Seaside towns clear seaweed and litter with farm tractors, which rut the sand and can't work close to bathers or nests. They need a remote-controlled tracked beach cleaner with a rake behind it, driven by batteries, which one person steers while walking nearby. It reaches the beach by small trailer and steep concrete ramps.

The rake must come off without tools, because some towns will hang a 200 kg sand sifter in its place. The machine must also tow a 400 kg trailer on a standard 50 mm ball (ISO 1103), with the rake off, on the sand and up a hard 20° ramp. It works in salt spray, rain, sun and blown sand. It must stop from a button on the machine, and when the radio is switched off or lost.

The maker builds municipal and farm machines. It has machining, fabrication and assembly shops, and regular suppliers of castings, forgings, plastics, rubber, electronics and coatings.

| Need | Target |
|---|---|
| Volume | 60 a year |
| Cost to build | at most €24,000 |
| Mass with rake | at most 550 kg |
| Trailer space | 2,500 long, 1,600 wide, 1,100 mm high |
| Width cleaned | at least 1,200 mm |
| Rake depth; height when raised | at least 100; at least 300 mm |
| Ground clearance | at least 140 mm |
| Mean ground pressure, rake empty | at most 15 kPa |
| Speed | 2.4 to 3.2 km/h |
| Slope, rake empty | 20° |
| Drag on the rake | 2,200 N |
| Pull at the ball, level sand | 2,000 N |
| Lift at the rake's tips, beyond its own weight | 150 kg |
| Supply and running time | 24 V, 3 h |

# The design

## What sand and ramp ask of the tracks

I plan on 500 kg, 60 kg of it rake, and take rolling resistance in sand as 15 % of the weight.

- Raking: 2,200 + 736 = 2,936 N. At the belt's 195 mm pitch radius that is 286 N m a track.
- 20° slope, rake empty: 500 × 9.81 × (0.342 + 0.141) = 2,370 N, or 231 N m a track.
- Lifting: 650 kg in all puts 3,190 N on each track. The raised tips are about 1.0 m behind the rear idlers' contact, so the load tips the machine with 150 kg·m.

The last case shapes the layout. Weight that is free to move, mainly the batteries, goes forward.

## Main choices

| Choice | Taken | Rejected | Reason |
|---|---|---|---|
| Batteries | two 65 kg lead, in the nose, to give way to a larger lithium pack for the 3 h | 50 kg lithium | 130 kg × 0.746 m = 97 kg·m against tipping. A 50 kg lithium pack gives 37, costs more and then needs ballast |
| Belts | bought quad-bike belts, 317.5 wide | own moulded belt | 120 a year don't repay a mould |
| Track frames | bolted to the chassis | free to rock | both frames pivot on one line, so a free chassis would pitch about it |
| Lift | links that close toward the front | parallel links | parallel links with the same swing raise the tips 183 mm, from 115 deep to only 68 high |
| Cover | formed sheet | hand laminate | fewer hours, with a one-sided tool |

The belt runs in a triangle over a high sprocket, which keeps the axle 375 mm above the sand. The flat run is 596 mm long: 500 × 9.81 / (2 × 0.596 × 0.3175) = 13.0 kPa.

## Drives and axles

Each side has a bought 1.2 kW motor and an 80:1 reducer. At 62 A they give 3.8 × 80 × 0.94, or about 285 N m, and about 550 at the controller's 120 A. The reducer is rated for 500 and peaks at 1,000. With the sprocket at 37 rpm the machine does 2.7 km/h. The brake holds 8 × 80 = 640 N m, where 650 kg on 20° asks 213.

The frame hangs on the axle outboard of the sprocket. At the tipping point a track stands on its rear idlers, 312 mm behind the axle, and is held by bolts 255 mm ahead of it. The axle then bears 3,190 × 567 / 255 = 7,090 N, 165 mm beyond its outer bearing: at most 1,170 N m, or 186 MPa in the 40 mm journal. The bearing sees up to 7.09 × 287 / 122 = 16.7 kN, and 16.7 × 700/650 = 18.0 with 50 kg of nose ballast. Its static rating is only about 18 kN, so a stronger one is to be chosen. If the bolts take no bending, the 35 mm stub at the frame's inner bearing sees about 273 MPa instead. Quenched and tempered 42CrMo4 yields at 650 MPa or more, so it bears either as a rare load; fatigue at its fits and grooves is to be worked out. The hub sits on a 1:10 taper: 60 kN from the end bolt × 21.3 mm × 0.12/0.17 holds 900 N m by friction, and a key backs it up.

## Raising the rake without lifting the nose

The links let the rake go about 115 mm into the sand and lift its lowest edge to about 340. The actuator pulls on a crank whose lever grows from 122 to 178 mm, so 12 kN gives at least 1,460 N m. Raising 210 kg by 0.48 m over 45° averages about 1,260 N m. The highest actuator force is an estimated 9.7 kN. Its screw locks itself.

The tool's top rod drops into two hooks, and its plate rests on heels below. One 20 mm bar locks it. With the rake at its lowest, drag at the tips loads that bar with 2,200 × 565/86 = 14.5 kN, less what the rake's weight takes off. Two cheeks share it.

## A rake that must survive a buried root

The rake has 25 tines at 53 mm pitch, 1,277 mm over the outer ones. Its two posts are 40 mm square tube with 4 mm walls. Drag in the middle gives each 2,200 × 515 / 2 = 567 N m, or 98 MPa. A snag on an end tine roughly doubles that by estimate, so posts and cross tube are S355, which yields at 355 MPa. That is for 2,200 N: a sudden stop and the tracks' full pull are still to be calculated.

## Materials and processes at 60 a year

| Pieces | Material | Process and what it asks |
|---|---|---|
| Walls, towers, lift links, bracket cheeks | S355 | laser; pin holes in the weldments finished in line after welding |
| Floor, bulkheads, lift lugs | S235 | laser, some folded; powder-coated |
| Track beams, legs | S355, S235 | sawn or bent tube; vents for wax |
| Rake | S355, S235 | laser, saw, weld; galvanised, so closed tubes need drain holes |
| Axles; hubs | 42CrMo4; C45 | turned, keyed, zinc-plated |
| Axle housings | aluminium 6061 | turned, anodised |
| Sprockets | HDPE, 40 thick | routed; steel sleeves take the bolt clamp |
| 8 idlers, 16 road wheels | PA6-GF30 | moulded, since 1,440 a year repay two tools; seats bored |
| Shell | ASA, 4 mm wall | vacuum-formed, trimmed |
| Control box | DC01 | laser, folded, corners welded |

Motors, reducers, brakes, actuator, belts, bearings, batteries, switchgear and tow ball are bought.

## Power, cables and two ways to stop

Peak current is 266 A, so the battery cables are 50 mm² behind a 275 A fuse. One hybrid cable runs to each drive. The actuator's power lead hangs in a drip loop to a plug underneath, and cables enter the box through glands or sealed sockets.

The stop button and the radio's stop relay each drop the contactor, set both brakes and open the controller's enable line, without the microcontroller.

## Building and servicing it

Weldments are coated first. Then come gear motors, axles, hubs and sprockets, then the lift. Each track frame slides on to its axle and is shimmed to 0.03 to 0.08 mm of end play. To let the belt on, the front idlers come off and their axle runs back 35 mm. With them refitted, it has 15 mm forward to tension the belt. Batteries, control box and shell follow.

Four screws and a plug free the shell. Once their cables, strap and keepers are off, the batteries slide out forward. A loose block under the rake's front could slip and drop the rake on a foot, so the rake has its own stand: a 20 mm leg with a foot plate, which slides through its head and is held by a sprung plunger, as a level pin could shake out. To change tools, the operator holds the rake just off the ground, pulls the plunger's knob and lets the leg down until the plunger snaps into its upper hole. Once the rake stands on leg and tines, the operator pulls the linch pin and the locking bar, lowers the hooks and drives away.

## Check against the brief

| Target | Verdict |
|---|---|
| 60 a year | met: only wheels and shell need moulding or forming tools |
| €24,000 | not costed, and the larger lithium pack adds to it, so a full costing must precede release; served by bought belts, formed shell and laser-cut plate |
| 550 kg | to be checked: 500 planned without the nose ballast, which must stay within the 50 left once its mass is worked out |
| Trailer space | met: about 2,140 × 1,409 over bolt heads × 951 mm, or about 1,005 mm high with the rake fully raised, as its leg then stands above the beacon |
| Width cleaned 1,200 | met: 1,277 mm over the tines |
| Depth 100, raised 300 | met: about 115 and 340 mm |
| Clearance 140 | met: 157 mm |
| 15 kPa | to be checked with the ballast's mass: 13.0 without it, but 13.0 × 550/500 = 14.3 with 50 kg |
| Speed | met: 2.7 km/h |
| 20°, rake empty | torque met, 231 of 285 N m, or 231 × 550/500 = 254 with 50 kg of ballast; grip on sand to be tested |
| 2,200 N drag | missed at rated torque: it asks 286 of 285 N m a track, more if the sand rolls harder than 15 %, and (2,200 + 809) × 0.195 / 2 = 293 N m with 50 kg of ballast. Stronger motors are to be chosen with the ballast's mass; grip and an end-tine snag are to be tested |
| 2,000 N at the ball | to be tested, with the rake off: (2,000 + 647) × 0.195 / 2 = 258 of 285 N m a track, or 265 with 50 kg of ballast, is too close on a guessed 15 %, so the stronger motors must cover it; grip on sand is unproven |
| 400 kg trailer up a hard 20° ramp | to be tested: an estimated 355 N m a track, above rated torque, so for a minute or two only; the stronger motors are to be sized for this too |
| 150 kg at the tips | missed until the nose has its ballast, as a stop in reverse can tip the machine back; the lift itself is to be tested: an estimated 9.7 of the actuator's 12 kN |
| 200 kg sifter | missed until the nose has its ballast: it weighs 140 kg more than the rake. Its centre of mass and load of sand are to be asked of the buyer |
| 24 V, 3 h | 24 V met; 3 h missed at constant full drag, where both motors take 124 A and 220 Ah lasts 1.8 h at best; to be tested in mixed work, which must average well under 73 A, as lead batteries give less than their 220 Ah in 3 h. At full drag the motors alone need 3 × 124 = 372 Ah, and more with the nose ballast on: a lithium pack larger than the 50 kg one, with ballast, at a higher price |
| 50 mm ball; tool-free change | met in size, 50 mm, and the rake comes off by hand and stands on its own leg. But the ball's centre stays about 548 mm up or higher, where road trailers couple at 350 to 420: lower the ball, unless the buyer's trailer suits |
| Stops; salt, rain, sun and sand | to be tested |

Three weak spots remain. With 150 kg raised at the tips, the nose lifts at about 7° or 0.12 g. The logic board therefore limits the machine to 4.5° nose up or 0.08 g, and steeper slopes are taken with the load uphill. But a stop in reverse sets both brakes whatever the board allows, with up to 2 × 640 / 0.195 = 6,560 N, or 1 g if the ground grips, so removable ballast on the nose must keep the machine from tipping back, both then and on a 20° ramp; its mass, and the torque and axle load that it costs, are to be worked out and tested. If it exceeds the 50 kg left, the brakes must bite more gently, and loads must stay uphill on ramps. With the 400 kg trailer, the tracks slip on sand from about 11°. With the rake on and raised, the 1,450 N that this trailer asks on a 20° ramp can lift the nose, so heavy towing is done with the rake off. A 5 mm plate on each tool's coupling lies 10 mm above the ball, so that no trailer can be hitched while a tool is on.

The model that follows still lacks the nose ballast, the larger battery, and the stronger motors and outer axle bearings that the ballast asks for. I hold back its release until it has all four, is costed, and has a ball at the height of the buyer's trailer.

design.py (build123d, millimetres) builds the pieces and their assembly, and ends with product, the parts list, where each made piece names the folder of its shop programs. Its other words: bodies: what moves as one, the first standing still; joins: how the copies of a body hold; joints: a tree, each at 0 in the pose drawn; loops: pins that close a linkage; couples: gears, screws, belts and cables; cables: drawn only; order: each copy with the way it comes from, and how far; show: about six seconds of the product at work; digs: goes into the ground; carries: the load of its use; yearly: how many are made in a year; spec: the ratings, loads, sizes and flows of such a product; drives: what moves each axis; tools: tool points with their payload; unit: two parts of one bought reducer or screw. Part 1 of 4:

FILE: design.py
"""X right, y forward, z up; y = 0 is the sprockets' axis."""
import functools
import math

from build123d import *


SIDES = (1, -1)  # right, left
CLEAR = {4: 4.5, 5: 5.5, 6: 6.6, 8: 9, 10: 11, 12: 13.5}  # clearance holes
PITCH = {3: 0.5, 4: 0.7, 5: 0.8, 6: 1, 8: 1.25, 10: 1.5, 12: 1.75, 16: 2}
S355_BEND = {4: 6, 5: 8, 6: 10}  # inside radius by thickness
WELD_PLAY, TUBE_PLAY = 0.3, 1  # round a bar or tab, and round a tube as it is rolled, that is welded into a cut hole
TAB_Z, TAB_L, TAB_DEPTH = (350, 440), 30, 4  # tabs locate the lift's lugs and towers for welding
SEAT_GRIP, HUB_GRIP, END_PLAY = 0.03, 0.04, 0.1  # how much smaller a bearing's seat is than its outer ring, and the hub's taper than the axle's; room before a circlip
CLINCH = {4: (5.4, 7.9, 2), 6: (8.7, 11, 4)}  # self-clinching nuts: hole, body and its height

# Tracks
TRACK_X, AXLE_Z = 541, 375
BELT_WIDTH, CARCASS, CLEAT, BELT_PITCHES, LUG, BELT_GIVE = 317.5, 12, 28, 38, 20, 0.8  # the wheels press so far into the rubber
SPROCKET_D, SPROCKET_T, TEETH, SPOKES = 378, 40, 18, 12
ROAD_D, IDLER_D, WHEEL_WIDTH, WHEEL_OUT, WHEEL_WALL, WHEEL_RIBS = 134, 200, 44, 90, 4, 14
ROAD_Y, ROAD_Z = (284, 144, 4, -136), CLEAT + CARCASS + ROAD_D / 2
FRONT_IDLER, REAR_IDLER = (535, 152), (-312, CLEAT + CARCASS + IDLER_D / 2)
WHEEL_AXLE_D, WHEEL_BEARING, WHEEL_WASHER = 26, (20, 47, 20.6), (28, 10.5, 4)
WHEEL_LIP = WHEEL_AXLE_D + 1  # a lip runs close round the axle, and the grease behind it keeps sand off the bearing
WHEEL_BORE = WHEEL_BEARING[1] - 0.2  # bored after conditioning in hot water, so that the polyamide still grips the bearing's turning ring in sea air and sun
GROOVE_W, WHEEL_GROOVES = 1.85, ((49.5, 10.6), (48, 15.4))  # diameter and start, for a DIN 472 circlip and for the cap's barb
SPROCKET_SLEEVE = (18, 13, SPROCKET_T)  # the bolts clamp steel, not polyethylene
WHEEL_SEAT = WHEEL_OUT - 10  # from the track's middle to a bearing's inner face
BEAM_W, BEAM_H, BEAM_WALL, BEAM_TOP, BEAM_FRONT, BEAM_REAR = 100, 80, 3, 170, 370, -345
BEAM_CAP_T, BEAM_VENT = 8, 10  # the welded beam and legs are waxed inside through the caps' vents, which are then plugged
TAKE_UP, IDLER_FORK_T, TENSION_COLLAR = (-35, 15), 8, (32, BEAM_W - 1)  # the front idlers slide in a fork: back to fit the belt, forward to tension it
BRIDGE_Y, BRIDGE_T, BRIDGE_H, TENSION_PLATE = 452, 10, 70, (96, 30)  # the bridge across the fork, and the tapped plate that lies before it
TENSION_X, TENSION_L, TENSION_SOCKET = 30, 100, (12, 3)  # two bolts push the axle and set it square; a spanner reaches them between idler and road wheel
FRAME_HUB_D, FRAME_HUB_FROM, FRAME_HUB_L, FRAME_BEARING = 80, 49, 100, (35, 62, 18)
FRAME_SEATS, FRAME_SEAL = (28, 64), (50, 62, 7)  # shoulders for two taper roller bearings, back to back, from the hub's inner end
# Real bearings put the cones 36 to 36.7 apart. So the spacer is short, and each pair is shimmed: clamp it with a pack of 1.5, read the end play on a dial,
# and thin the pack until 0.03 to 0.08 is left under the end bolt's full force
FRAME_PLAY, BEARING_SPACER = 0.05, (42, 36, 35.5)
BEARING_SHIM = (45, FRAME_BEARING[0] + 0.1, FRAME_SEATS[1] - FRAME_SEATS[0] + FRAME_PLAY - BEARING_SPACER[2])
LEG_D, LEG_WALL, LEG_SPREAD, LEG_BEND, LEG_RADIUS, LEG_START = 50, 3, 43, 38, 110, 28
LEG_GUSSET_X, LEG_GUSSET_H = 15, 58
TORQUE_Y, TORQUE_TUBE, TORQUE_WALL, TORQUE_T, TORQUE_L = 340, 50, 4, 10, 223
TORQUE_BOLTS = [(255, z) for z in (260, 302, 344)]
SHIM_T = 2  # between wall and torque plate; chosen from 0 to 4 to fill the gap that the clamped bearings leave

# Chassis
WALL_X, PLATE_T, BELLY_Z, FRONT_Y, DECK_Z = 345, 5, 157, 700, 556
INSIDE_X, FLOOR_Z = WALL_X - PLATE_T, BELLY_Z + PLATE_T
BATTERY, BATTERY_PLAY = (269, 524, 220), 4  # play on each side, for its moulding's scatter and the guides' welds
BATTERY_PAD = (120, 24, 6)  # foam takes up the play, and the strap clamps the batteries
FRONT_BULK_Y, REAR_BULK_Y, BULK_FLANGE = FRONT_Y - BATTERY[1] - 2 * BATTERY_PLAY - PLATE_T, -93, 55  # the faces toward the motors
WALL_OUTLINE = [(FRONT_Y, BELLY_Z), (FRONT_Y, 360, 20), (619, 452, 60), (440, 572, 60), (-165, 572, 20), (-190, 598, 20), (-283, 598, 15), (-340, 520, 20), (-340, 400, 30), (-160, 270, 40), (-160, BELLY_Z, 10)]
STIFFENER, STIFFENER_WALL, STIFFENER_Z = 50, 3, (266, 519)  # two tubes carry the lift's forces from the rear bulkhead to the walls
WALL_RIB, WALL_RIB_T, WALL_RIB_Z = 36, 8, 80  # above and below each reducer
POST_TOP, POST_W, POST_T, KEEPER_W = 345, 50, 10, 82
KEEPER_BOLTS = [(side * (INSIDE_X - POST_W / 2), z) for side in SIDES for z in (205, 300)]
STRAP_X, STRAP_T, STRAP_ROD, ROD_BOSS = 305, 3, 240, (26, 10)
BATTERY_X, BATTERY_Y, BATTERY_TOP = (BATTERY[0] + PLATE_T) / 2 + BATTERY_PLAY, (FRONT_BULK_Y + PLATE_T + FRONT_Y) / 2, FLOOR_Z + BATTERY[2]
POLES = [(80, 195), (-80, 195)]  # plus and minus on each battery
FUSE_AT, CABLE_WAY, GROMMET_HOLE = (150, 475), (274, 468), 45  # x, z on the bulkheads
PLUG_AT, PLUG_HOLES = (-225, 490), 28.6  # y, z inside the right wall, where a hand reaches it from behind
FUSE, CONTACTOR, BRANCH_FUSE = ((80, 40, 30), 100, 50), ((52, 56, 62), 70, 28), ((44, 24, 22), 62, 26)  # body, and the spans of its screws and studs
FUSE_SCREWS, PLUG_SCREWS = [(FUSE_AT[0] + side * FUSE[1] / 2, FUSE_AT[1]) for side in SIDES], [(PLUG_AT[0], PLUG_AT[1] + side * PLUG_HOLES / 2) for side in SIDES]
SPARE_PIN, SPARE_SLEEVE, SPARE_TUBE, LINCH_HOLE = (-300, 435), 35, (18, 13), 5

# Track drives
HOUSING_D, HOUSING_L, HOUSING_FLANGE, HOUSING_FLANGE_T, HOUSING_SPIGOT, HOUSING_PCD = 100, 145, 150, 14, 9, 130
REDUCER_SPIGOT, CLOCKING_HOLE = 110, 13.5  # the reducer hangs in the wall on its spigot and two screws, whose heads clock the housing
AXLE_BEARING, AXLE_SEATS, SEAL = (40, 80, 18), (-5, 117), (50, 80, 8)
WEAR_SLEEVE = (SEAL[0] + 0.5, SEAL[0] - 0.09, 15)  # the seal runs on stainless steel
COLLAR_FROM, HUB_FROM, HUB_L = AXLE_SEATS[1] + AXLE_BEARING[2], 155, 67
TAPER_D, TAPER = 46, 1 / 10  # the end bolt draws the hub on with 60 kN, through the frame's cones, spacer and shims, and friction then holds 900 N m
DRAW_UP = 3  # the axle ends so far short of the washer; the tapers' scatter takes 0.8 of it, the stack's 0.6 and the washer's dish 0.2
AXLE_IN, AXLE_STEP, AXLE_IN_D = -80, -12, 38
STUB_FROM, STUB_END = (TRACK_X - WALL_X + FRAME_HUB_FROM + z for z in (FRAME_SEATS[0] - FRAME_BEARING[2], FRAME_SEATS[1] + FRAME_PLAY + FRAME_BEARING[2]))
END_WASHER, SEAL_SLEEVE = (45, 17, 6), (FRAME_SEAL[0], FRAME_BEARING[0] + 0.1, STUB_FROM - HUB_FROM - HUB_L)
KEY_H, KEY_DEPTH, REDUCER_KEY, HUB_KEY = 8, 5, (10, 63, AXLE_IN_D, -46.5), (12, 50, 43, 186)  # width, length, shaft, middle; the reducer has two keys
HUB_D, HUB_FLANGE, HUB_FLANGE_T, HUB_PCD, CLAMP_RING_T = 64, 140, 14, 110, 5  # four-bolt quad-bike pattern 4 x 110
REDUCER_L, MOTOR_L, MOTOR_D, MOTOR_SQUARE, MOTOR_PCD, MOTOR_FLANGE_T, RATIO = 118, 150, 118, 130, 145, 12, 80
MOTOR_X = INSIDE_X - REDUCER_L
BRAKE_D, BRAKE_L, BRAKE_PCD, BRAKE_GRIP = 110, 50, 90, 43  # the grip is what its sunk screws pass through
BRAKE_DISC, BRAKE_PLATE, BRAKE_GAP, BRAKE_RING = (79, 7), 6, 0.2, (102, 2)  # friction disc, armature, air gap, and the O-ring on the motor's face
LEVER_X, LEVER_SEAT = MOTOR_X - MOTOR_L - BRAKE_L / 2, 66  # each brake's hand release stands out through the rear bulkhead
CIRCLIPS = {40: (37.5, 1.75, 4.4), 12: (11.5, 1, 1.8)}  # DIN 471: groove, thickness, width

# Lift: two link pairs that close toward the front, so that the tool tilts up by 14 degrees as it rises
PIVOT_Y, LINK_L, LOWER_Z, UPPER_Z, BRACKET_Z = -130, 230, 320, 430, 250  # the lower links fall from the chassis to the bracket; the upper ones are level
CHASSIS_PIVOTS = [(PIVOT_Y, LOWER_Z), (PIVOT_Y, UPPER_Z)]
LINK_X, LINK_T, LINK_EYE, LUG_T, PIN_D, BUSH_D, BUSH_FLANGE = 174, 20, 26, 8, 25, 28, 1.5
SIDE_PLAY, PIN_PLAY, LINK_SHIM = 1.5, 0.08, (35, PIN_D, 1)  # the lugs are reamed in line after welding; the links go in with room to spare, and shims from 0.5 to 2 take it up
LUG_X = (LINK_X - SIDE_PLAY - LUG_T, LINK_X + LINK_T + BUSH_FLANGE + SIDE_PLAY)  # inner faces of the inner and the outer lug
FLAG_L, FLAG_T = 38, 4  # a flag on each pin is screwed to the outer lug
PIN_L = LUG_X[1] + LUG_T + FLAG_T - LUG_X[0] + 3
LUG_SCREWS, CHEEK_SCREWS = ((low + FLAG_L, UPPER_Z - FLAG_L) for low in (LOWER_Z, BRACKET_Z))
LINK_TUBE_AT, LINK_TUBE_D, LINK_TUBE_WALL, CRANK_AT = (-62, -75), 50, 5, (-150, -112)  # from the lower pivot; at its lowest the crank stays above the belly
LINK_TUBE_BORE, LINK_TUBE_HOLE = LINK_TUBE_D + TUBE_PLAY, (LINK_TUBE_AT[0], LINK_TUBE_AT[1] - TUBE_PLAY / 2)  # the plates hang on the tube for welding
TOWER_AT, FORK_GAP, FORK_T, RAM_PIN_D, RAM_PIN_HOLE, RAM_CLOSED, RAM_STROKE = (-250, 567), 31, 10, 12, 12.1, 265, 125
LINE_BAR_WAY, DRILL_WAY = 32, 20  # through walls and towers for the line bar that reams the lugs, and past walls and lower links for the long drill of the towers' and cranks' holes
TOWER_NECK, TOWER_SHOULDER, NECK_RADII = (-205, -165), 545, (20, 30)  # between actuator and control box: at the actuator's 12 kN it bears 110 MPa in tension and 155 in compression
RAM_PIN_GRIP = FORK_GAP + 2 * FORK_T + 0.6
CRANK_Y, CRANK_Z = PIVOT_Y + CRANK_AT[0], LOWER_Z + CRANK_AT[1]
RAM_L = math.dist(TOWER_AT, (CRANK_Y, CRANK_Z))
LIFT_RANGE = (-12, 33)  # tines 114 in the sand to 366 above it, which clears a 20 degree ramp; the actuator's end switches are set to it, at 388 and 268 between its pins
BRACKET_Y, BRACKET_TOP, BRACKET_FRONT, BRACKET_BACK, BRACKET_T = PIVOT_Y - LINK_L, 535, -316, -402, 5
BALL_Y, BALL_D, BALL_RISE = -356, 50, 60  # ISO 1103 tow ball
ROD_Y, ROD_Z, ROD_D, BAR_Z, BAR_D = -437, 505, 30, 419, 20
HOOK_PLAY, BAR_BORE, BAR_TIP = 0.5, 20.25, (6, 25)  # the bar's holes are drilled in line in a jig after welding; its tapered tip finds them
HEEL_Z, HEEL_COATS = (340, 365), 0.15  # a hanging tool rests on the cheeks' heels with its holes in line

# Rake. Its frame rises toward the rear; sizes in it are from the cross tube's upper rear edge.
CHEEK_X, CHEEK_T, CHEEK_FLARE, CHEEK_KNEE = 210, 6, 30, -408
COUPLING_Y, COUPLING_T, HEAD_BOTTOM, HEAD_TOP, HEAD_HALF, HEAD_T, HEAD_DEPTH = -483, 10, 335, 492, 220, 5, 58
HEAD_BOLTS = [(side * 148, z) for side in SIDES for z in (378, 452)]
COVER_T, COVER_HALF, COVER_RISE = 5, 40, 12  # over the tow ball
STAND_Y, STAND_HOLE, STAND_L, STAND_FOOT = -32, BAR_D + 2, 520, (70, BAR_D + WELD_PLAY, 6)  # a leg that slides through the rake's head
STAND_BLOCK, STAND_REAR, STAND_BORE, PLUNGER_HOLE = (40, 42, 24), -55, BAR_D + 0.5, 6.5  # the block on the head guides the leg and takes the plunger
STAND_PINS = (177, 500)  # the plunger's holes, from the leg's lower end: to stow the leg, and to stand on it
RAKE_Y, RAKE_Z, RAKE_RISE = -1153, 548, 7
RAKE = Pos(0, RAKE_Y, RAKE_Z) * Rot(-RAKE_RISE, 0, 0)
TUBE, TUBE_WALL, RAKE_BEAM_WALL, POST_X, POST_END, VENT_HOLE = 40, 4, 3, 185, -304, 14  # the walls bear all that the tracks can pull on one end tine
ARM_X, ARM_T, ARM_DEPTH = 169, 4, 118
ARM_END = (COUPLING_Y - HEAD_T - RAKE_Y) / math.cos(math.radians(RAKE_RISE))
FOOT_T, FOOT_L, FOOT_BOLTS = 6, 150, [side * POST_X + along for side in SIDES for along in (50, -50)]
FOOT_PLATE, FOOT_WASHER = (36, 64), (20, 10.5, 2)
TINES, TINE_PITCH, TINE_T, TINE_WEB = 25, 53, 5, 5
RAKE_HALF, RAKE_BEAM_W, RAKE_BEAM_H, RAKE_BEAM_Y = (TINES + 1) * TINE_PITCH / 2, 50, 40, 10
RAKE_BEAM_TOP = POST_END - FOOT_T - TINE_WEB
TIE_AT, TIE_D, END_T, WING_T, WING_FOLD, WING_L = (-6, -467), 10, 5, 4, 55, 112
END_BOLTS, BLADE_BOLTS = [(10, -288), (12, -425)], [(74, -340), (66, -435)]
BLADE_T, BLADE_LINE = 3, [(-24, -547), (45, -512), (94, -442), (102, -314)]

# Control box and control plate
BOX_W, BOX_L, BOX_H, BOX_T, BOX_Y, LID_H = 560, 410, 190, 2, 50, 24
BOX_REAR = BOX_Y - BOX_L / 2
BOX_SCREWS = [(side * 240, y) for side in SIDES for y in (FRONT_BULK_Y + 35, REAR_BULK_Y - 35)]
LID_SCREWS, LID_SCREW_Z = (BOX_Y - 130, BOX_Y + 130), DECK_Z + BOX_H - 12
GLAND_PLATE, GLAND_OPENING, GLAND_PLATES, GLAND_Z = (84, 116), (54, 86), (-153, 175), 635
GLANDS = [(GLAND_PLATES[0], GLAND_Z), (GLAND_PLATES[1], GLAND_Z + 20), (GLAND_PLATES[1], GLAND_Z - 22)]
SOCKETS = [(-74, 633), (-29, 633)]
# Sealed sockets in the side walls, as y and z: one for each drive, and plus and minus on the right. Their elbow plugs point down into the motor bay.
DRIVE_SOCKET, POWER_SOCKETS, DRIVE_THREAD, POWER_THREAD = (28, 640), [(135, 634), (87, 634)], 42, 30
SOCKET_DEPTH, SOCKET_NOSE, ELBOW = 26, 22, (40, 45)  # behind and before the wall; where a plug's tail lies, out and down
BOX_VENT_AT = (240, 125)
CONTROLLER, CONTROLLER_AT, RECEIVER_AT, ANTENNA_AT = (200, 140, 40), (0, 5), (-190, -70), (-240, -70)
CONTACTOR_AT, FUSES_AT = (95, 135), {"control": (-95, 235), "lift": (-195, 135), "tool": (-95, 100), "precharge": (95, 235)}  # their clinch nuts clear the bulkheads' flanges
SWITCHGEAR_SCREWS = [(at[0] + side * unit[1] / 2, at[1]) for at, unit in ((CONTACTOR_AT, CONTACTOR), *((at, BRANCH_FUSE) for at in FUSES_AT.values())) for side in SIDES]
STOP_RELAY, STOP_RELAY_AT, STOP_RELAY_SPAN = (56, 30, 26), (-200, -10), 70
STOP_RELAY_SCREWS = [(STOP_RELAY_AT[0] + side * STOP_RELAY_SPAN / 2, STOP_RELAY_AT[1]) for side in SIDES]
BOARD, BOARD_AT, BOARD_RISE = (130, 90, 1.6), (190, -50), 12
# The board's terminal blocks, from its middle: those on the front edge face forward, the others rearward.
TERMINALS = {"right drive": (-41, 40), "left drive": (-17, 40), "signals": (15, 40), "radio stop": (29, 40), "receiver": (43, 40), "supply": (-41, -40), "shell": (-17, -40), "lift": (17, -40), "tool": (41, -40)}
SHELL_PLUG, SHELL_PLUG_AT, SHELL_PLUG_HOLES = (26, 64, 22), (-43, -80), 38  # on the lid
PANEL, PANEL_Y, PANEL_OPENING, GASKET_T = (250, 165, 2), 80, (206, 122), 2
SEATED, FOAM_T = 0.8 * GASKET_T, 3  # rubber is squeezed by a fifth, and the lid's foam by a third
PANEL_SCREWS = [(x, PANEL_Y + side * 72) for x in (-114, 0, 114) for side in SIDES]
STOP_AT, GREEN_AT, GAUGE_AT, SWITCH_AT = (-62, 110), (-62, 52), (8, 80), (74, 48)
BEACON_AT, BEACON_PCD, BEACON_FOOT = (202, -38), 92, 6
MOUNT_X, MOUNT_STATIONS, MOUNT_H, MOUNT_TAP, SHELL_LUG_T, LAMP_X, LAMP_STATION = 406, (14, 38), 20, 7, 8, 468, 20
VENTS, VENT_W, VENT_FROM, VENT_PITCH, VENT_LONG, VENT_SHORT = 6, 7, 430, 17, 130, 60
HANDLE_V, HANDLE, HANDLE_OPENING = 672, (116, 124), (92, 96)


# ---------------------------------------------------------------- sketches and features
def rounded(points, plane=Plane.XY):
    """A face through corners (u, v) or (u, v, radius)."""
    edges, ends, count = [], [], len(points)
    spots = [Vector(p[0], p[1]) for p in points]
    for k, p in enumerate(points):
        a, b, r = (spots[k - 1] - spots[k]).normalized(), (spots[(k + 1) % count] - spots[k]).normalized(), p[2] if len(p) > 2 else 0
        half = math.radians(a.get_angle(b)) / 2
        ends.append((spots[k] + a * (r / math.tan(half)), spots[k] + b * (r / math.tan(half))))
        if r:
            edges.append(Edge.make_three_point_arc(ends[-1][0], spots[k] + (a + b).normalized() * (r / math.sin(half) - r), ends[-1][1]))
    assert all((ends[k][0] - ends[k - 1][1]).dot(spots[k] - spots[k - 1]) > -1e-4 for k in range(count)), points
    edges += [Edge.make_line(ends[k - 1][1], ends[k][0]) for k in range(count) if (ends[k - 1][1] - ends[k][0]).length > 1e-5]
    face = Face(Wire(edges))
    return plane * (face if face.normal_at().Z > 0 else -face)


def oblong(w, h, r=0, at=(0, 0)):
    """The corners of a rectangle about a point."""
    return [(at[0] + u * w / 2, at[1] + v * h / 2, r) for u, v in ((-1, -1), (1, -1), (1, 1), (-1, 1))]


def both_sides(half):
    """A symmetric outline from its right half."""
    return [*half, *((-p[0], *p[1:]) for p in half[::-1] if p[0])]


def circle_of(pcd, count, start=0, at=(0, 0)):
    return [(at[0] + pcd / 2 * math.cos(a), at[1] + pcd / 2 * math.sin(a)) for a in (math.radians(start + 360 * k / count) for k in range(count))]


def discs(d, spots=((0, 0),), plane=Plane.XY):
    return [plane * Face(Wire.make_circle(d / 2, Plane((*spot, 0)))) for spot in spots]


def folded(line, t, plane=Plane.XY, r=None):
    """The section of a folded sheet: one face follows the line, and the metal lies to its left. The inside radius is r, or else one thickness."""
    r, spots = r or t, [Vector(*p) for p in line]
    ways = [(b - a).normalized() for a, b in zip(spots, spots[1:])]
    near, far = [], []
    for spot, before, after in zip(spots, [ways[0], *ways], [*ways, ways[-1]]):
        turn, middle = before.cross(after).Z, (before + after).normalized()
        beyond = spot + Vector(-middle.Y, middle.X) * (t / middle.dot(after))
        near.append((spot.X, spot.Y, 0 if abs(turn) < 1e-9 else r + t * (turn > 0)))
        far.append((beyond.X, beyond.Y, 0 if abs(turn) < 1e-9 else r + t * (turn < 0)))
    return rounded(near + far[::-1], plane)


def tube_section(w, h, wall, plane=Plane.XY):
    return rounded(oblong(w, h, wall + 2), plane).cut(rounded(oblong(w - 2 * wall, h - 2 * wall, 2), plane)).face()


def ring(outer, inner, plane=Plane.XY):
    return plane * Face(Wire.make_circle(outer / 2), [Wire.make_circle(inner / 2)])


def half_section(profile):
    """The face that a turned piece is revolved from, through (radius, z)."""
    return rounded(profile, Plane.XZ)


def pierce(faces, depth=1500):
    """Cuts the faces through the piece in hand, so far each way."""
    faces = faces if isinstance(faces, list) else [faces]
    extrude([face.translate(face.normal_at() * -depth) for face in faces], amount=2 * depth, mode=Mode.SUBTRACT)


def tapped_blind(d, depth):
    """A tapped hole from z = 0 downward, with its core drill and that drill's point."""
    core, deep = (d - PITCH[d]) / 2, depth + 3 * PITCH[d]
    return Solid.revolve(half_section([(0, 0), (d / 2, 0), (d / 2, -depth), (core, -depth), (core, -deep), (0, -deep - 0.6 * core)]), 360, Axis.Z)


def tabs(root, way):
    """The corners of two tabs on an upright edge at root, from below."""
    return [(root + way * out, z + along * TAB_L / 2) for z in TAB_Z for out, along in ((0, -1), (TAB_DEPTH, -1), (TAB_DEPTH, 1), (0, 1))]


def tab_slots(x, t, y):
    """Slots at y for the tabs of a pair of plates."""
    return [rounded(oblong(t + WELD_PLAY, TAB_L + WELD_PLAY, 0, (start + t / 2, z)), facing(y)) for start in paired(x, t) for z in TAB_Z]


def wrapped(circles):
    """The arcs and straights of a band laid clockwise round circles (centre, radius)."""
    circles = [(Vector(*at), r) for at, r in circles]
    normals = [(b - a).normalized().rotate(Axis.Z, math.degrees(math.acos((ra - rb) / (b - a).length))) for (a, ra), (b, rb) in zip(circles, circles[1:] + circles[:1])]
    edges = []
    for k, (at, r) in enumerate(circles):
        following, next_r = circles[(k + 1) % len(circles)]
        edges.append(Edge.make_three_point_arc(at + normals[k - 1] * r, at + (normals[k - 1] + normals[k]).normalized() * r, at + normals[k] * r))
        edges.append(Edge.make_line(at + normals[k] * r, following + normals[k] * next_r))
    return edges


def across(x):
    """The side view (y, z) at x, looking along x."""
    return Plane.YZ.offset(x)


def facing(y):
    """The rear view (x, z) at y; its normal points to the rear."""
    return Plane.XZ.offset(-y)


def level(z):
    return Plane.XY.offset(z)


def outward(side, x, y=0, z=AXLE_Z):
    """A place at x from the middle, on that side, with z pointing away from the middle and x up."""
    return Plane((side * x, y, z), x_dir=(0, 0, 1), z_dir=(side, 0, 0)).location


def paired(x, t):
    """Where a plate of thickness t that grows toward +x begins, to lie from x to x + t on the right and likewise on the left."""
    return (x, -x - t)


FLIP, REARWARD, FORWARD, ABOUT = Rot(180, 0, 0), Rot(90, 0, 0), Rot(-90, 0, 0), Rot(0, 0, 180)


SHELL_WALL, SHELL_TOP, SHELL_HALF = 4, 832, 630
# Stations from nose to tail: wing (y, z), crown (y, z), half width of the crown's flat, of the hump's foot and of the wing, and how far the rim rolls down.
SHELL_ROWS = [
    (760, 280, 793, 280, 4, 175, 380, 0), (731, 358, 786, 390, 8, 225, 400, 0), (688, 414, 765, 478, 30, 285, 432, 4),
    (627, 465, 722, 567, 80, 335, 482, 10), (550, 518, 639, 652, 150, 368, 535, 14), (470, 570, 530, 727, 210, 388, 568, 16),
    (360, 638, 400, 790, 245, 392, 587, 18), (235, 715, 249, 832, 252, 390, 606, 18), (140, 776, 140, 832, 258, 372, 620, 18),
    (10, 808, 10, 832, 266, 358, 630, 18), (-96, 790, -100, 832, 262, 365, 624, 18), (-188, 738, -208, 783, 260, 368, 605, 18),
    (-257, 656, -287, 686, 260, 368, 584, 16), (-325, 563, -358, 585, 260, 368, 560, 10), (-425, 425, -458, 446, 260, 368, 545, 4)]
RIM_WIDTH, RIM_SPARE, STATIONS = 26, 24, 43
# The rim is trimmed square to the front slope and to the rear slope: half of each line, as x, distance forward along the slope and corner radius.
TRIM_Z, FRONT_TILT, REAR_TILT = 790, 35, -40
FRONT_VIEW, REAR_VIEW = (Plane(Pos(0, 0, TRIM_Z) * Rot(-tilt, 0, 0)) for tilt in (FRONT_TILT, REAR_TILT))
FRONT_TRIM = [(SHELL_HALF, -700), (SHELL_HALF, 70, 800), (566, 545, 300), (440, 760, 450), (270, 878, 350), (0, 924, 500)]
REAR_TRIM = [(SHELL_HALF, 700), (SHELL_HALF, -90, 600), (545, -478, 80), (430, -524, 120), (325, -496, 60), (215, -250, 260), (0, -138, 240)]


def eased(rows, count):
    """Rows at even steps, on curves through the given ones that never overshoot them."""
    rates = [[b - a for a, b in zip(p, q)] for p, q in zip(rows, rows[1:])]
    slopes = [rates[0], *([2 * a * b / (a + b) if a * b > 0 else 0 for a, b in zip(p, q)] for p, q in zip(rates, rates[1:])), rates[-1]]
    out = []
    for i in range(count):
        s = i * len(rates) / (count - 1)
        k = min(int(s), len(rates) - 1)
        t = s - k
        out.append([(1 + 2 * t) * (1 - t) ** 2 * a + t * (1 - t) ** 2 * p + t * t * (3 - 2 * t) * b + t * t * (t - 1) * q for a, b, p, q in zip(rows[k], rows[k + 1], slopes[k], slopes[k + 1])])
    return out


def shell_points(row):
    """One station from rim to rim: flat crown, flank, flat wing and rolled rim."""
    wing_y, wing_z, crown_y, crown_z, flat, foot, half, roll = row
    wing, rise = Vector(0, wing_y, wing_z), Vector(0, crown_y - wing_y, crown_z - wing_z)
    side = [(flat * k / 4, rise) for k in range(4)]
    side += [(flat + (foot - flat) * k / 10, rise * (0.5 + 0.5 * math.cos(math.pi * k / 10))) for k in range(10)]
    side += [(foot + (half - RIM_WIDTH - foot) * k / 4, rise * 0) for k in range(4)]
    side += [(half - RIM_WIDTH + RIM_WIDTH * t, rise.normalized() * -roll * (t * t if t < 1 else 2 * t - 1)) for t in (0, 1 / 3, 2 / 3, 1, 1 + RIM_SPARE / RIM_WIDTH / 2, 1 + RIM_SPARE / RIM_WIDTH)]
    return [wing + lift + Vector(-x, 0, 0) for x, lift in side[:0:-1]] + [wing + lift + Vector(x, 0, 0) for x, lift in side]


def sweep_line(points):
    """A spline through a station's points that stays flat where they do."""
    ways = []
    for k in range(len(points)):
        before, after = points[k] - points[max(k - 1, 0)], points[min(k + 1, len(points) - 1)] - points[k]
        if not 0 < k < len(points) - 1:
            ways.append(before + after)
        else:
            level = [v for v in (before, after) if abs(v.Y) + abs(v.Z) < 1e-6]
            ways.append((level[0].normalized() if level else (before.normalized() + after.normalized()).normalized()) * (2 * before.length * after.length / (before.length + after.length)))
    return Edge.make_spline(points, ways, parameters=list(range(len(points))), scale=False)


@functools.cache
def shell_lines():
    """The outer and inner line of each station, one wall apart square to the skin."""
    rows = eased(SHELL_ROWS, STATIONS)
    grid, lines = [shell_points(row) for row in rows], []
    for i, (row, points) in enumerate(zip(rows, grid)):
        outer, inner = sweep_line(points), []
        square = Vector(0, row[2] - row[0], row[3] - row[1]).normalized().cross(Vector(1, 0, 0))
        for k, point in enumerate(points):
            across = Vector(outer.geom_adaptor().DN(k, 1))
            normal = across.cross(grid[max(i - 1, 0)][k] - grid[min(i + 1, STATIONS - 1)][k]).normalized()
            flat = (normal - square * normal.dot(square)).normalized()
            inner.append(point - flat * (SHELL_WALL / flat.dot(normal)))
        lines.append((outer, sweep_line(inner)))
    return lines


@functools.cache
def shell_skin():
    return Solid.make_loft([Wire([outer, Edge.make_line(outer @ 1, inner @ 1), inner, Edge.make_line(inner @ 0, outer @ 0)]) for outer, inner in shell_lines()])


def wing_seat(station, x):
    """A place on the wing's outer skin, with z square to it."""
    rows = eased(SHELL_ROWS, STATIONS)
    ahead = Vector(0, *rows[station - 1][:2]) - Vector(0, *rows[station + 1][:2])
    return Plane((x, *rows[station][:2]), x_dir=(1, 0, 0), z_dir=Vector(1, 0, 0).cross(ahead)).location


def crown_height(v):
    """How far the crown stands out of the front view, at v down the slope."""
    line = [FRONT_VIEW.to_local_coords(Vector(0, row[2], row[3])) for row in eased(SHELL_ROWS, 20 * STATIONS)]
    a, b = next((a, b) for a, b in zip(line, line[1:]) if a.Y >= v > b.Y)
    return a.Z + (b.Z - a.Z) * (v - a.Y) / (b.Y - a.Y)


MOUNTS = [wing_seat(station, side * MOUNT_X) for station in MOUNT_STATIONS for side in SIDES]
LAMPS = [wing_seat(LAMP_STATION, side * LAMP_X) for side in SIDES]
LAMP_LEAD = Pos(26, 0, 0)  # the lead's hole, beside the lamp's stud
BEACON_SCREWS = circle_of(BEACON_PCD, 3, 90, BEACON_AT)
# Place, diameter: holes that are drilled square to the skin.
SHELL_HOLES = [
    *((seat, 10) for seat in MOUNTS), *((seat, CLEAR[8]) for seat in LAMPS), *((seat * LAMP_LEAD, 7) for seat in LAMPS),
    *((Pos(*spot, SHELL_TOP), 5) for spot in PANEL_SCREWS), *((Pos(*spot, SHELL_TOP), CLEAR[5]) for spot in BEACON_SCREWS), (Pos(*BEACON_AT, SHELL_TOP), 10)]
VENT_SLOTS = [oblong(VENT_LONG - (VENT_LONG - VENT_SHORT) * k / (VENTS - 1), VENT_W, VENT_W / 2, (0, VENT_FROM + k * VENT_PITCH)) for k in range(VENTS)]
PANEL_CUT, HANDLE_CUT = oblong(*PANEL_OPENING, 8, (0, PANEL_Y)), oblong(*HANDLE_OPENING, 14, (0, HANDLE_V))


def make_shell():
    with BuildPart() as shell:
        add(shell_skin())
        for trim, view in ((FRONT_TRIM, FRONT_VIEW), (REAR_TRIM, REAR_VIEW)):
            extrude(rounded(both_sides(trim), view.offset(-1000)), amount=1400, mode=Mode.INTERSECT)
        pierce([rounded(cut, FRONT_VIEW.offset(crown_height(HANDLE_V))) for cut in (*VENT_SLOTS, HANDLE_CUT)], 60)
        pierce([rounded(PANEL_CUT, level(SHELL_TOP)), *(discs(d, plane=Plane(seat))[0] for seat, d in SHELL_HOLES)], 12)
    return shell.part


def make_nose_handle():
    """A recessed grip to lift the shell off by, once its four screws are out, with a bezel that follows the crown."""
    (w, h), (pocket_w, pocket_h), base = HANDLE, HANDLE_OPENING, crown_height(HANDLE_V)

    def crown(under, over):
        """The band that lies between two heights over the crown."""
        low, high = ([(-w, v, crown_height(HANDLE_V + v) - base + lift) for v in (-h / 2, 0, h / 2)] for lift in (under, over))
        side = Wire([Edge.make_three_point_arc(*low), Edge.make_line(low[2], high[2]), Edge.make_three_point_arc(*high), Edge.make_line(high[0], low[0])])
        return Solid.extrude(Face(side), (2 * w, 0, 0))

    with BuildPart() as handle:
        extrude(rounded(oblong(w, h - 1, 24), level(-40)), amount=80)
        add(crown(0.62, 30), mode=Mode.INTERSECT)
        extrude(rounded(oblong(pocket_w - 1.4, pocket_h - 1.4, 13.5), level(-36)), amount=70)
        add(crown(6, 70), mode=Mode.SUBTRACT)
        extrude(rounded(oblong(pocket_w - 7, pocket_h - 7, 11), level(-33)), amount=70, mode=Mode.SUBTRACT)
        extrude(rounded([(-14, 2, 2), (-14, -6, 2), (14, -11, 2), (14, -3, 2)], across(0)), amount=pocket_w / 2 - 2, both=True)  # finger bar
    return handle.part


def make_panel():
    with BuildPart() as panel:
        extrude(rounded(oblong(*PANEL[:2], 8, (0, PANEL_Y))), amount=PANEL[2])
        pierce(discs(CLEAR[4], PANEL_SCREWS) + discs(22.3, [STOP_AT, GREEN_AT, SWITCH_AT]) + discs(52.5, [GAUGE_AT]))
    return panel.part


def make_panel_gasket():
    with BuildPart() as gasket:
        extrude(rounded(oblong(*PANEL[:2], 8, (0, PANEL_Y))), amount=GASKET_T)
        pierce([rounded(PANEL_CUT), *discs(CLEAR[4], PANEL_SCREWS)])
    return gasket.part


# ---------------------------------------------------------------- chassis
def make_side_wall():
    with BuildPart() as wall:
        extrude(rounded(WALL_OUTLINE, across(0)), amount=PLATE_T)
        pierce(discs(REDUCER_SPIGOT + 0.3, [(0, AXLE_Z)], across(0)))
        pierce(discs(CLEAR[10], circle_of(HOUSING_PCD, 6, 90, (0, AXLE_Z)), across(0)) + discs(CLEAR[8], circle_of(HOUSING_PCD, 2, 0, (0, AXLE_Z)), across(0)))
        pierce(discs(CLEAR[12], TORQUE_BOLTS, across(0)) + discs(12.5, [SPARE_PIN], across(0)) + discs(CLEAR[6], PLUG_SCREWS, across(0)))
        pierce(discs(LINE_BAR_WAY, CHASSIS_PIVOTS, across(0)) + discs(DRILL_WAY, [TOWER_AT], across(0)))
    return wall.part


def make_battery_floor():
    with BuildPart() as floor:
        extrude(rounded([(-INSIDE_X, FRONT_BULK_Y + PLATE_T), (INSIDE_X, FRONT_BULK_Y + PLATE_T), (INSIDE_X, FRONT_Y), (-INSIDE_X, FRONT_Y)]), amount=PLATE_T)
        pierce([rounded(oblong(150, 140, 25, (side * BATTERY_X, BATTERY_Y + way * 120))) for side in SIDES for way in SIDES])  # sand falls out
        pierce(discs(CLEAR[8], [(side * STRAP_X, BATTERY_Y) for side in SIDES]))
    return floor.part


def make_rod_boss():
    with BuildPart() as boss:
        extrude(ring(ROD_BOSS[0], 8), amount=ROD_BOSS[1])  # M8
    return boss.part


def make_bulkhead_tube():
    with BuildPart() as tube:
        extrude(tube_section(STIFFENER, STIFFENER, STIFFENER_WALL, across(0)), amount=INSIDE_X, both=True)
        pierce(discs(6, plane=level(-STIFFENER / 2)), 2 * STIFFENER_WALL)  # vent
    return tube.part


def make_wall_rib():
    with BuildPart() as rib:
        extrude(rounded([(0, REAR_BULK_Y), (WALL_RIB, REAR_BULK_Y), (WALL_RIB, FRONT_BULK_Y), (0, FRONT_BULK_Y)]), amount=WALL_RIB_T / 2, both=True)
    return rib.part


def make_battery_guide():
    with BuildPart() as guide:
        extrude(rounded([(-220, 0), (220, 0), (220, 15, 5), (190, 30, 5), (-190, 30, 5), (-220, 15, 5)], across(0)), amount=PLATE_T)
    return guide.part


def make_front_bulkhead():
    with BuildPart() as bulkhead:
        extrude(folded([(BULK_FLANGE, DECK_Z), (0, DECK_Z), (0, BELLY_Z)], PLATE_T, across(0)), amount=INSIDE_X, both=True)
        pierce(discs(GROMMET_HOLE, [CABLE_WAY], facing(0)) + discs(CLEAR[6], FUSE_SCREWS, facing(0)), 10)
        pierce([rounded(oblong(220, 130, 30, (side * 160, 275)), facing(0)) for side in SIDES], 10)
        pierce(discs(5, [(x, y - FRONT_BULK_Y) for x, y in BOX_SCREWS if y > 0], level(DECK_Z)), 10)  # M5
    return bulkhead.part


def make_rear_bulkhead():
    with BuildPart() as bulkhead:
        extrude(folded([(0, BELLY_Z), (0, DECK_Z), (-BULK_FLANGE, DECK_Z)], PLATE_T, across(0)), amount=INSIDE_X, both=True)
        pierce([rounded(oblong(124, 62, 5, (side * 186, 200)), facing(0)) for side in SIDES], 10)
        pierce(discs(GROMMET_HOLE, [CABLE_WAY], facing(0)) + [rounded(oblong(28, 14, 7, (side * LEVER_X, AXLE_Z)), facing(0)) for side in SIDES], 10)
        pierce([slot for x, t in ((LUG_X[0], LUG_T), (LUG_X[1], LUG_T), (FORK_GAP / 2, FORK_T)) for slot in tab_slots(x, t, 0)], 10)
        pierce(discs(5, [(x, y - REAR_BULK_Y) for x, y in BOX_SCREWS if y < 0], level(DECK_Z)), 10)  # M5
    return bulkhead.part


def make_front_post():
    with BuildPart() as post:
        extrude(rounded(oblong(POST_W, POST_TOP - FLOOR_Z, 0, (0, (POST_TOP + FLOOR_Z) / 2)), facing(0)), amount=POST_T)
        pierce(discs(10, [(0, z) for x, z in KEEPER_BOLTS if x > 0], facing(0)))  # M10
    return post.part


def make_battery_keeper():
    """Bolted to a front post, it reaches over a battery's edge."""
    with BuildPart() as keeper:
        extrude(rounded(oblong(KEEPER_W, POST_TOP - FLOOR_Z, 8, ((POST_W - KEEPER_W) / 2, (POST_TOP + FLOOR_Z) / 2)), facing(0)), amount=PLATE_T / 2, both=True)
        pierce(discs(CLEAR[10], [(0, z) for x, z in KEEPER_BOLTS if x > 0], facing(0)))
    return keeper.part


def make_battery_strap():
    with BuildPart() as strap:
        extrude(folded([(-25, 22), (-25, 0), (25, 0), (25, 22)], STRAP_T, across(0)), amount=STRAP_X + 20, both=True)
        pierce(discs(CLEAR[8], [(side * STRAP_X, 0) for side in SIDES]))
    return strap.part


def make_battery_pad():
    with BuildPart() as pad:
        extrude(rounded(oblong(*BATTERY_PAD[:2], 4)), amount=BATTERY_PAD[2])
    return pad.part


def make_shell_lug():
    reach = MOUNT_X - WALL_X
    with BuildPart() as lug:
        extrude(rounded([(-reach, -22), (20, -20, 18), (20, 20, 18), (-reach, 22)]), amount=-SHELL_LUG_T)
        pierce(discs(CLEAR[8]))
    return lug.part


def make_pin_sleeve():
    with BuildPart() as sleeve:
        extrude(ring(*SPARE_TUBE), amount=SPARE_SLEEVE)
    return sleeve.part


def make_pivot_lug():
    root, tip = REAR_BULK_Y - PLATE_T - PIVOT_Y, -30
    with BuildPart() as lug:
        extrude(rounded([(root, STIFFENER_Z[0] - 16), *tabs(root, 1), (root, STIFFENER_Z[1] + 16), (tip, UPPER_Z + 22, 28), (tip, LOWER_Z - 22, 28)], across(0)), amount=LUG_T)
        pierce(discs(PIN_D, [(0, LOWER_Z), (0, UPPER_Z)], across(0)) + discs(8, [(0, z) for z in LUG_SCREWS], across(0)))  # M8
    return lug.part


def make_tower():
    (y, z), (back, front), root, foot = TOWER_AT, TOWER_NECK, REAR_BULK_Y - PLATE_T, STIFFENER_Z[0] - 16
    with BuildPart() as tower:
        extrude(rounded([
            (root, foot), *tabs(root, 1), (root, TOWER_SHOULDER), (front, TOWER_SHOULDER, NECK_RADII[1]), (front, z + 26, 14), (y - 18, z + 20, 17), (y - 18, z - 20, 17),
            (back, z - 20, NECK_RADII[0]), (back, UPPER_Z + 60, 60), (PIVOT_Y - 30, LOWER_Z - 20, 40), (root - 20, foot, 10)], across(0)), amount=FORK_T)
        pierce(discs(RAM_PIN_HOLE, [TOWER_AT], across(0)) + discs(LINE_BAR_WAY, CHASSIS_PIVOTS, across(0)))
    return tower.part


# ---------------------------------------------------------------- track drives
# Outside and bore of turned pieces, as (radius, z) from one end to the other.
HOUSING_OUTSIDE = [(HOUSING_D / 2 - 1, -HOUSING_SPIGOT), (HOUSING_D / 2 - 0.05, 1 - HOUSING_SPIGOT), (HOUSING_D / 2 - 0.05, 0), (HOUSING_FLANGE / 2, 0), (HOUSING_FLANGE / 2, HOUSING_FLANGE_T - 1),
                   (HOUSING_FLANGE / 2 - 1, HOUSING_FLANGE_T), (HOUSING_D / 2, HOUSING_FLANGE_T), (HOUSING_D / 2, HOUSING_L - 2), (HOUSING_D / 2 - 2, HOUSING_L)]


def seats(d, land, start, first, second, end):
    """A bore with a bearing seat at each end, a lead-in to each and a land between them."""
    r = (d - SEAT_GRIP) / 2
    return [(r + 1, start), (r, start + 1), (r, first), (land / 2, first), (land / 2, second), (r, second), (r, end - 1), (r + 1, end)]


HOUSING_BORE = seats(AXLE_BEARING[1], 73, -HOUSING_SPIGOT, AXLE_SEATS[0] + AXLE_BEARING[2], AXLE_SEATS[1], HOUSING_L)
JOURNAL, STUB = AXLE_BEARING[0] / 2 + 0.005, FRAME_BEARING[0] / 2  # radii; the journals are k5


def taper(z):
    """The axle's radius on its taper."""
    return TAPER_D / 2 - (z - HUB_FROM) * TAPER / 2


# The axle from each end up to its collar, and the relief that the outer bearing passes over.
AXLE_INNER = [(AXLE_IN_D / 2 - 1, AXLE_IN), (AXLE_IN_D / 2, AXLE_IN + 1), (AXLE_IN_D / 2, AXLE_STEP), (JOURNAL, AXLE_STEP + 2), (JOURNAL, COLLAR_FROM), (SEAL[0] / 2, COLLAR_FROM)]
AXLE_END = round(STUB_END - DRAW_UP)
AXLE_OUTER = [(STUB - 0.6, AXLE_END), (STUB, AXLE_END - 1), (STUB, HUB_FROM + HUB_L - 2), *((taper(z), z) for z in (HUB_FROM + HUB_L - 7, HUB_FROM - DRAW_UP)),
              (SEAL[0] / 2 - 0.5, HUB_FROM - DRAW_UP), (SEAL[0] / 2, HUB_FROM - DRAW_UP - 1)]
AXLE_RELIEF = [(JOURNAL - deep, z) for deep, z in ((0, AXLE_SEATS[0] + AXLE_BEARING[2] + 1), (0.25, AXLE_SEATS[0] + AXLE_BEARING[2] + 3), (0.25, AXLE_SEATS[1] - 3), (0, AXLE_SEATS[1] - 1))]
AXLE_GROOVE, AXLE_TAP = AXLE_SEATS[0] - END_PLAY - CIRCLIPS[40][1] - 0.1, 38
AXLE_KEYS = [(REDUCER_KEY, 0), (REDUCER_KEY, 180), (HUB_KEY, 0)]  # and the angle of each
CLOCKING = circle_of(HOUSING_PCD, 2, 90)
HUB_FACE = TRACK_X - SPROCKET_T / 2 - WALL_X - HUB_FROM
HUB_OUTSIDE = [(HUB_D / 2 - 1, 0), (HUB_D / 2, 1), (HUB_D / 2, HUB_FACE - HUB_FLANGE_T), (HUB_FLANGE / 2 - 1, HUB_FACE - HUB_FLANGE_T), (HUB_FLANGE / 2, HUB_FACE - HUB_FLANGE_T + 1),
               (HUB_FLANGE / 2, HUB_FACE), (HUB_D / 2 - 0.1, HUB_FACE), (HUB_D / 2 - 0.1, HUB_L - 1), (HUB_D / 2 - 1, HUB_L)]
HUB_BORE = [(taper(HUB_FROM + z) - HUB_GRIP / 2 + lead, z) for z, lead in ((0, 1), (1, 0), (HUB_L - 0.5, 0), (HUB_L, 0.5))]
HUB_KEYWAY = HUB_KEY[2] / 2 + KEY_H - KEY_DEPTH + 0.3
SEAL_SLEEVE_OUTSIDE = [(SEAL_SLEEVE[0] / 2, 0), (SEAL_SLEEVE[0] / 2, SEAL_SLEEVE[2] - 2), (SEAL_SLEEVE[0] / 2 - 1, SEAL_SLEEVE[2])]
SEAL_SLEEVE_BORE = [(SEAL_SLEEVE[1] / 2 + 1, 0), (SEAL_SLEEVE[1] / 2, 1), (SEAL_SLEEVE[1] / 2, SEAL_SLEEVE[2])]


def solid_of(outside):
    return half_section([(0, outside[0][1]), *outside, (0, outside[-1][1])])


def groove(shaft, z):
    """A DIN 471 circlip groove from z upward."""
    return Solid.extrude(ring(shaft + 2, CIRCLIPS[shaft][0], level(z)), (0, 0, CIRCLIPS[shaft][1] + 0.1))


def make_axle_housing():
    with BuildPart() as housing:
        revolve(half_section(HOUSING_OUTSIDE + HOUSING_BORE[::-1]), Axis.Z)
        pierce(discs(CLEAR[10], circle_of(HOUSING_PCD, 6)) + discs(CLOCKING_HOLE, CLOCKING))
    return housing.part


def make_axle():
    with BuildPart() as axle:
        revolve(solid_of([*AXLE_INNER[:4], *AXLE_RELIEF, *AXLE_INNER[4:], *AXLE_OUTER[::-1]]), Axis.Z)
        add(groove(AXLE_BEARING[0], AXLE_GROOVE), mode=Mode.SUBTRACT)
        for (width, length, shaft, middle), angle in AXLE_KEYS:  # DIN 6885 key seats
            extrude(rounded(oblong(width, length, width / 2, (0, middle)), across(shaft / 2 - KEY_DEPTH)).rotate(Axis.Z, angle), amount=KEY_H, mode=Mode.SUBTRACT)
        add(Pos(0, 0, AXLE_END) * tapped_blind(16, AXLE_TAP), mode=Mode.SUBTRACT)
    return axle.part


def make_seal_sleeve():
    """It carries the end bolt's force from the frame's bearings to the hub, and the frame's seal runs on it."""
    with BuildPart() as sleeve:
        revolve(half_section(SEAL_SLEEVE_OUTSIDE + SEAL_SLEEVE_BORE[::-1]), Axis.Z)
    return sleeve.part


def make_hub():
    with BuildPart() as hub:
        revolve(half_section(HUB_OUTSIDE + HUB_BORE[::-1]), Axis.Z)
        pierce([rounded(oblong(HUB_KEYWAY, HUB_KEY[0], 0, (HUB_KEYWAY / 2, 0))), *discs(12, circle_of(HUB_PCD, 4))])  # M12
    return hub.part


SPROCKET_GAP = [(SPROCKET_D / 2 + 3, -21), (SPROCKET_D / 2 + 3, 21), (SPROCKET_D / 2 - LUG - 5, 13, 9), (SPROCKET_D / 2 - LUG - 5, -13, 9)]
SPROCKET_HOLE = SPROCKET_SLEEVE[0] + 0.1
SPROCKET_WINDOW = [(80, -10.5, 9), (148, -28.5, 9), (148, 28.5, 9), (80, 10.5, 9)]


def make_sprocket():
    """Its teeth run on the belt's inner face, with a gap for each drive lug."""
    with BuildPart() as sprocket:
        extrude(discs(SPROCKET_D), amount=SPROCKET_T)
        pierce([rounded(SPROCKET_GAP).rotate(Axis.Z, 360 * k / TEETH) for k in range(TEETH)])
        pierce([rounded(SPROCKET_WINDOW).rotate(Axis.Z, 360 * (k + 0.5) / SPOKES) for k in range(SPOKES)])
        pierce(discs(HUB_D) + discs(SPROCKET_HOLE, circle_of(HUB_PCD, 4)))
    return sprocket.part


def make_clamp_ring():
    with BuildPart() as clamp:
        extrude(ring(HUB_FLANGE, HUB_D + 1), amount=CLAMP_RING_T)
        pierce(discs(CLEAR[12], circle_of(HUB_PCD, 4)))
    return clamp.part


# ---------------------------------------------------------------- track frames
FRAME_HUB_OUTSIDE = [(FRAME_HUB_D / 2 - 1, 0), (FRAME_HUB_D / 2, 1), (FRAME_HUB_D / 2, FRAME_HUB_L - 2), (FRAME_HUB_D / 2 - 2, FRAME_HUB_L)]
FRAME_HUB_BORE = seats(FRAME_BEARING[1], 55, 0, *FRAME_SEATS, FRAME_HUB_L)
WHEEL_AXLE_END = WHEEL_SEAT + WHEEL_BEARING[2] - 0.6

WHEEL_AXLE_HALF = [(WHEEL_AXLE_D / 2, WHEEL_SEAT), (WHEEL_BEARING[0] / 2, WHEEL_SEAT), (WHEEL_BEARING[0] / 2, WHEEL_AXLE_END - 1), (WHEEL_BEARING[0] / 2 - 1, WHEEL_AXLE_END)]
TENSION_AXLE_HALF = [(TENSION_COLLAR[0] / 2, TENSION_COLLAR[1] / 2), (WHEEL_AXLE_D / 2, TENSION_COLLAR[1] / 2), *WHEEL_AXLE_HALF]
WHEEL_AXLE_TAP, TENSION_SEAT = 23, TENSION_COLLAR[0] / 2 - TENSION_SOCKET[1]
FIXED_AXLES, AXLE_HOLE = [*((y, ROAD_Z) for y in ROAD_Y), REAR_IDLER], WHEEL_AXLE_D + WELD_PLAY
BEAM_Z = BEAM_TOP - BEAM_H / 2
LEG_OUT = FRAME_HUB_FROM + FRAME_HUB_L / 2
LEG_DOWN = Vector(0, math.sin(math.radians(LEG_SPREAD)), -math.cos(math.radians(LEG_SPREAD)))
LEG_REACH = (AXLE_Z - BEAM_TOP) / -LEG_DOWN.Z
LEG_KNEE = LEG_RADIUS * math.tan(math.radians(LEG_BEND / 2))
LEG_FEEDS = (round(LEG_REACH - LEG_OUT / math.tan(math.radians(LEG_BEND)) - LEG_KNEE - LEG_START), round(LEG_OUT / math.sin(math.radians(LEG_BEND)) - LEG_KNEE + 39))


def make_frame_hub():
    with BuildPart() as hub:
        revolve(half_section(FRAME_HUB_OUTSIDE + FRAME_HUB_BORE[::-1]), Axis.Z)
    return hub.part


def make_leg(hand=1):
    """From the frame's hub, down and inward to the beam. The origin is on the sprocket's axis, in the middle of the track."""
    down = Vector(0, hand * LEG_DOWN.Y, LEG_DOWN.Z)
    start = Vector(LEG_OUT, 0, 0) + down * LEG_START
    slant = down * math.cos(math.radians(LEG_BEND)) - Vector(math.sin(math.radians(LEG_BEND)), 0, 0)
    knee = start + down * (LEG_FEEDS[0] + LEG_KNEE)
    with BuildPart() as leg:
        with BuildLine() as path:
            Line(start, knee - down * LEG_KNEE)
            TangentArc(knee - down * LEG_KNEE, knee + slant * LEG_KNEE, tangent=down)
            Line(knee + slant * LEG_KNEE, knee + slant * (LEG_KNEE + LEG_FEEDS[1]))
        sweep(ring(LEG_D - 0.3, LEG_D - 2 * LEG_WALL, Plane(start, z_dir=down)), path.wire())  # at the low limit of the tube
        pierce(discs(FRAME_HUB_D, plane=across(0)))  # coped to the hub
        split(bisect_by=level(BEAM_TOP - AXLE_Z), keep=Keep.TOP)
    return leg.part


def make_leg_gusset():
    """It stands on the beam, from the front leg to the torque arm."""
    slope, arm = math.tan(math.radians(LEG_SPREAD)), TORQUE_Y - TORQUE_TUBE / 2
    foot = (AXLE_Z - BEAM_TOP) * slope + LEG_D / 2 / -LEG_DOWN.Z
    with BuildPart() as gusset:
        extrude(rounded([(foot, 0), (arm, 0), (arm, TORQUE_TUBE - 10), (foot - LEG_GUSSET_H * slope, LEG_GUSSET_H, 2)], across(0)), amount=PLATE_T)
        pierce(rounded([(foot + 6, 14, 5), (arm - 16, 30, 3), (foot - 24, LEG_GUSSET_H - 16, 4)], across(0)))
    return gusset.part


def make_track_beam():
    with BuildPart() as beam:
        extrude(tube_section(BEAM_W, BEAM_H, BEAM_WALL, facing(BEAM_FRONT).shift_origin((0, BEAM_FRONT, BEAM_Z))), amount=BEAM_FRONT - BEAM_REAR)
        pierce(discs(AXLE_HOLE, FIXED_AXLES, across(0)))
        pierce(discs(BEAM_VENT, [(0, hand * LEG_REACH * LEG_DOWN.Y) for hand in SIDES], level(BEAM_TOP)), 2 * BEAM_WALL)  # the legs vent into the beam
    return beam.part


def make_beam_cap():
    with BuildPart() as cap:
        extrude(rounded(oblong(BEAM_W - 2, BEAM_H - 2, 5, (0, BEAM_Z)), facing(0)), amount=-BEAM_CAP_T)
        pierce(discs(BEAM_VENT, [(0, BEAM_Z)], facing(0)))
    return cap.part


def make_idler_fork():
    """Lapped on the beam's side. It dips behind the bridge to let a spanner in."""
    (y, z), slot, lap = FRONT_IDLER, AXLE_HOLE / 2, BEAM_FRONT - 60
    back, tip = y + TAKE_UP[0] - slot, y + TAKE_UP[1] + 22
    with BuildPart() as fork:
        extrude(rounded([
            (lap, BEAM_Z - 30, 6), (BEAM_FRONT, BEAM_Z - 30, 20), (BEAM_FRONT + 20, BEAM_Z - 50, 20), (back, BEAM_Z - 50, 60), (tip, z - 36, 10), (tip, z - slot, 4), (back, z - slot, slot), (back, z + slot, slot),
            (tip, z + slot, 4), (tip, z + 48, 16), (BRIDGE_Y - 8, z + 48, 8), (BRIDGE_Y - 8, BEAM_Z + 5, 12), (BEAM_FRONT + 22, BEAM_Z + 5, 12), (BEAM_FRONT + 6, BEAM_Z + 30, 10), (lap, BEAM_Z + 30, 6)], across(0)), amount=IDLER_FORK_T)
    return fork.part


def make_tension_bridge():
    """The bolts drop into its slots, and their lock nuts clamp the tension plate to it."""
    with BuildPart() as bridge:
        extrude(rounded(oblong(BEAM_W, BRIDGE_H), facing(0)), amount=-BRIDGE_T)
        pierce([rounded(oblong(CLEAR[10], BRIDGE_H + CLEAR[10], CLEAR[10] / 2, (side * TENSION_X, BRIDGE_H / 2)), facing(0)) for side in SIDES])
    return bridge.part


def make_tension_plate():
    with BuildPart() as plate:
        extrude(rounded(oblong(*TENSION_PLATE, 8), facing(0)), amount=-BRIDGE_T)
        pierce(discs(10, [(side * TENSION_X, 0) for side in SIDES], facing(0)))  # M10
    return plate.part


def make_wheel_axle(half=WHEEL_AXLE_HALF):
    with BuildPart() as axle:
        revolve(solid_of([(r, -z) for r, z in half[::-1]] + half), Axis.Z)
        add([turn * Pos(0, 0, WHEEL_AXLE_END) * tapped_blind(10, WHEEL_AXLE_TAP) for turn in (Rot(), FLIP)], mode=Mode.SUBTRACT)
    return axle.part


def make_tension_axle():
    """Its collar lies between the forks, and the bolts' tips stand in its sockets and keep it from turning."""
    plain = make_wheel_axle(TENSION_AXLE_HALF)
    with BuildPart() as axle:
        add(plain)
        extrude(discs(TENSION_SOCKET[0], [(0, side * TENSION_X) for side in SIDES], facing(TENSION_SEAT)), amount=-2 * TENSION_SOCKET[1], mode=Mode.SUBTRACT)
    return axle.part


def make_spacer(outer, inner, length):
    with BuildPart() as spacer:
        extrude(ring(outer, inner), amount=length)
    return spacer.part


def make_torque_arm():
    with BuildPart() as arm:
        extrude(tube_section(TORQUE_TUBE, TORQUE_TUBE, TORQUE_WALL), amount=TORQUE_L)
    return arm.part


def make_torque_plate():
    with BuildPart() as plate:
        extrude(rounded([(226, 230, 15), (226, 372, 15), (285, 372, 15), (380, 238, 20), (380, 158, 12), (300, 158, 20)], across(0)), amount=TORQUE_T)
        pierce(discs(CLEAR[12], TORQUE_BOLTS, across(0)))
    return plate.part


def make_torque_shim():
    with BuildPart() as shim:
        extrude(rounded(oblong(54, 136, 12, TORQUE_BOLTS[1]), across(0)), amount=SHIM_T)
        pierce(discs(CLEAR[12], TORQUE_BOLTS, across(0)))
    return shim.part
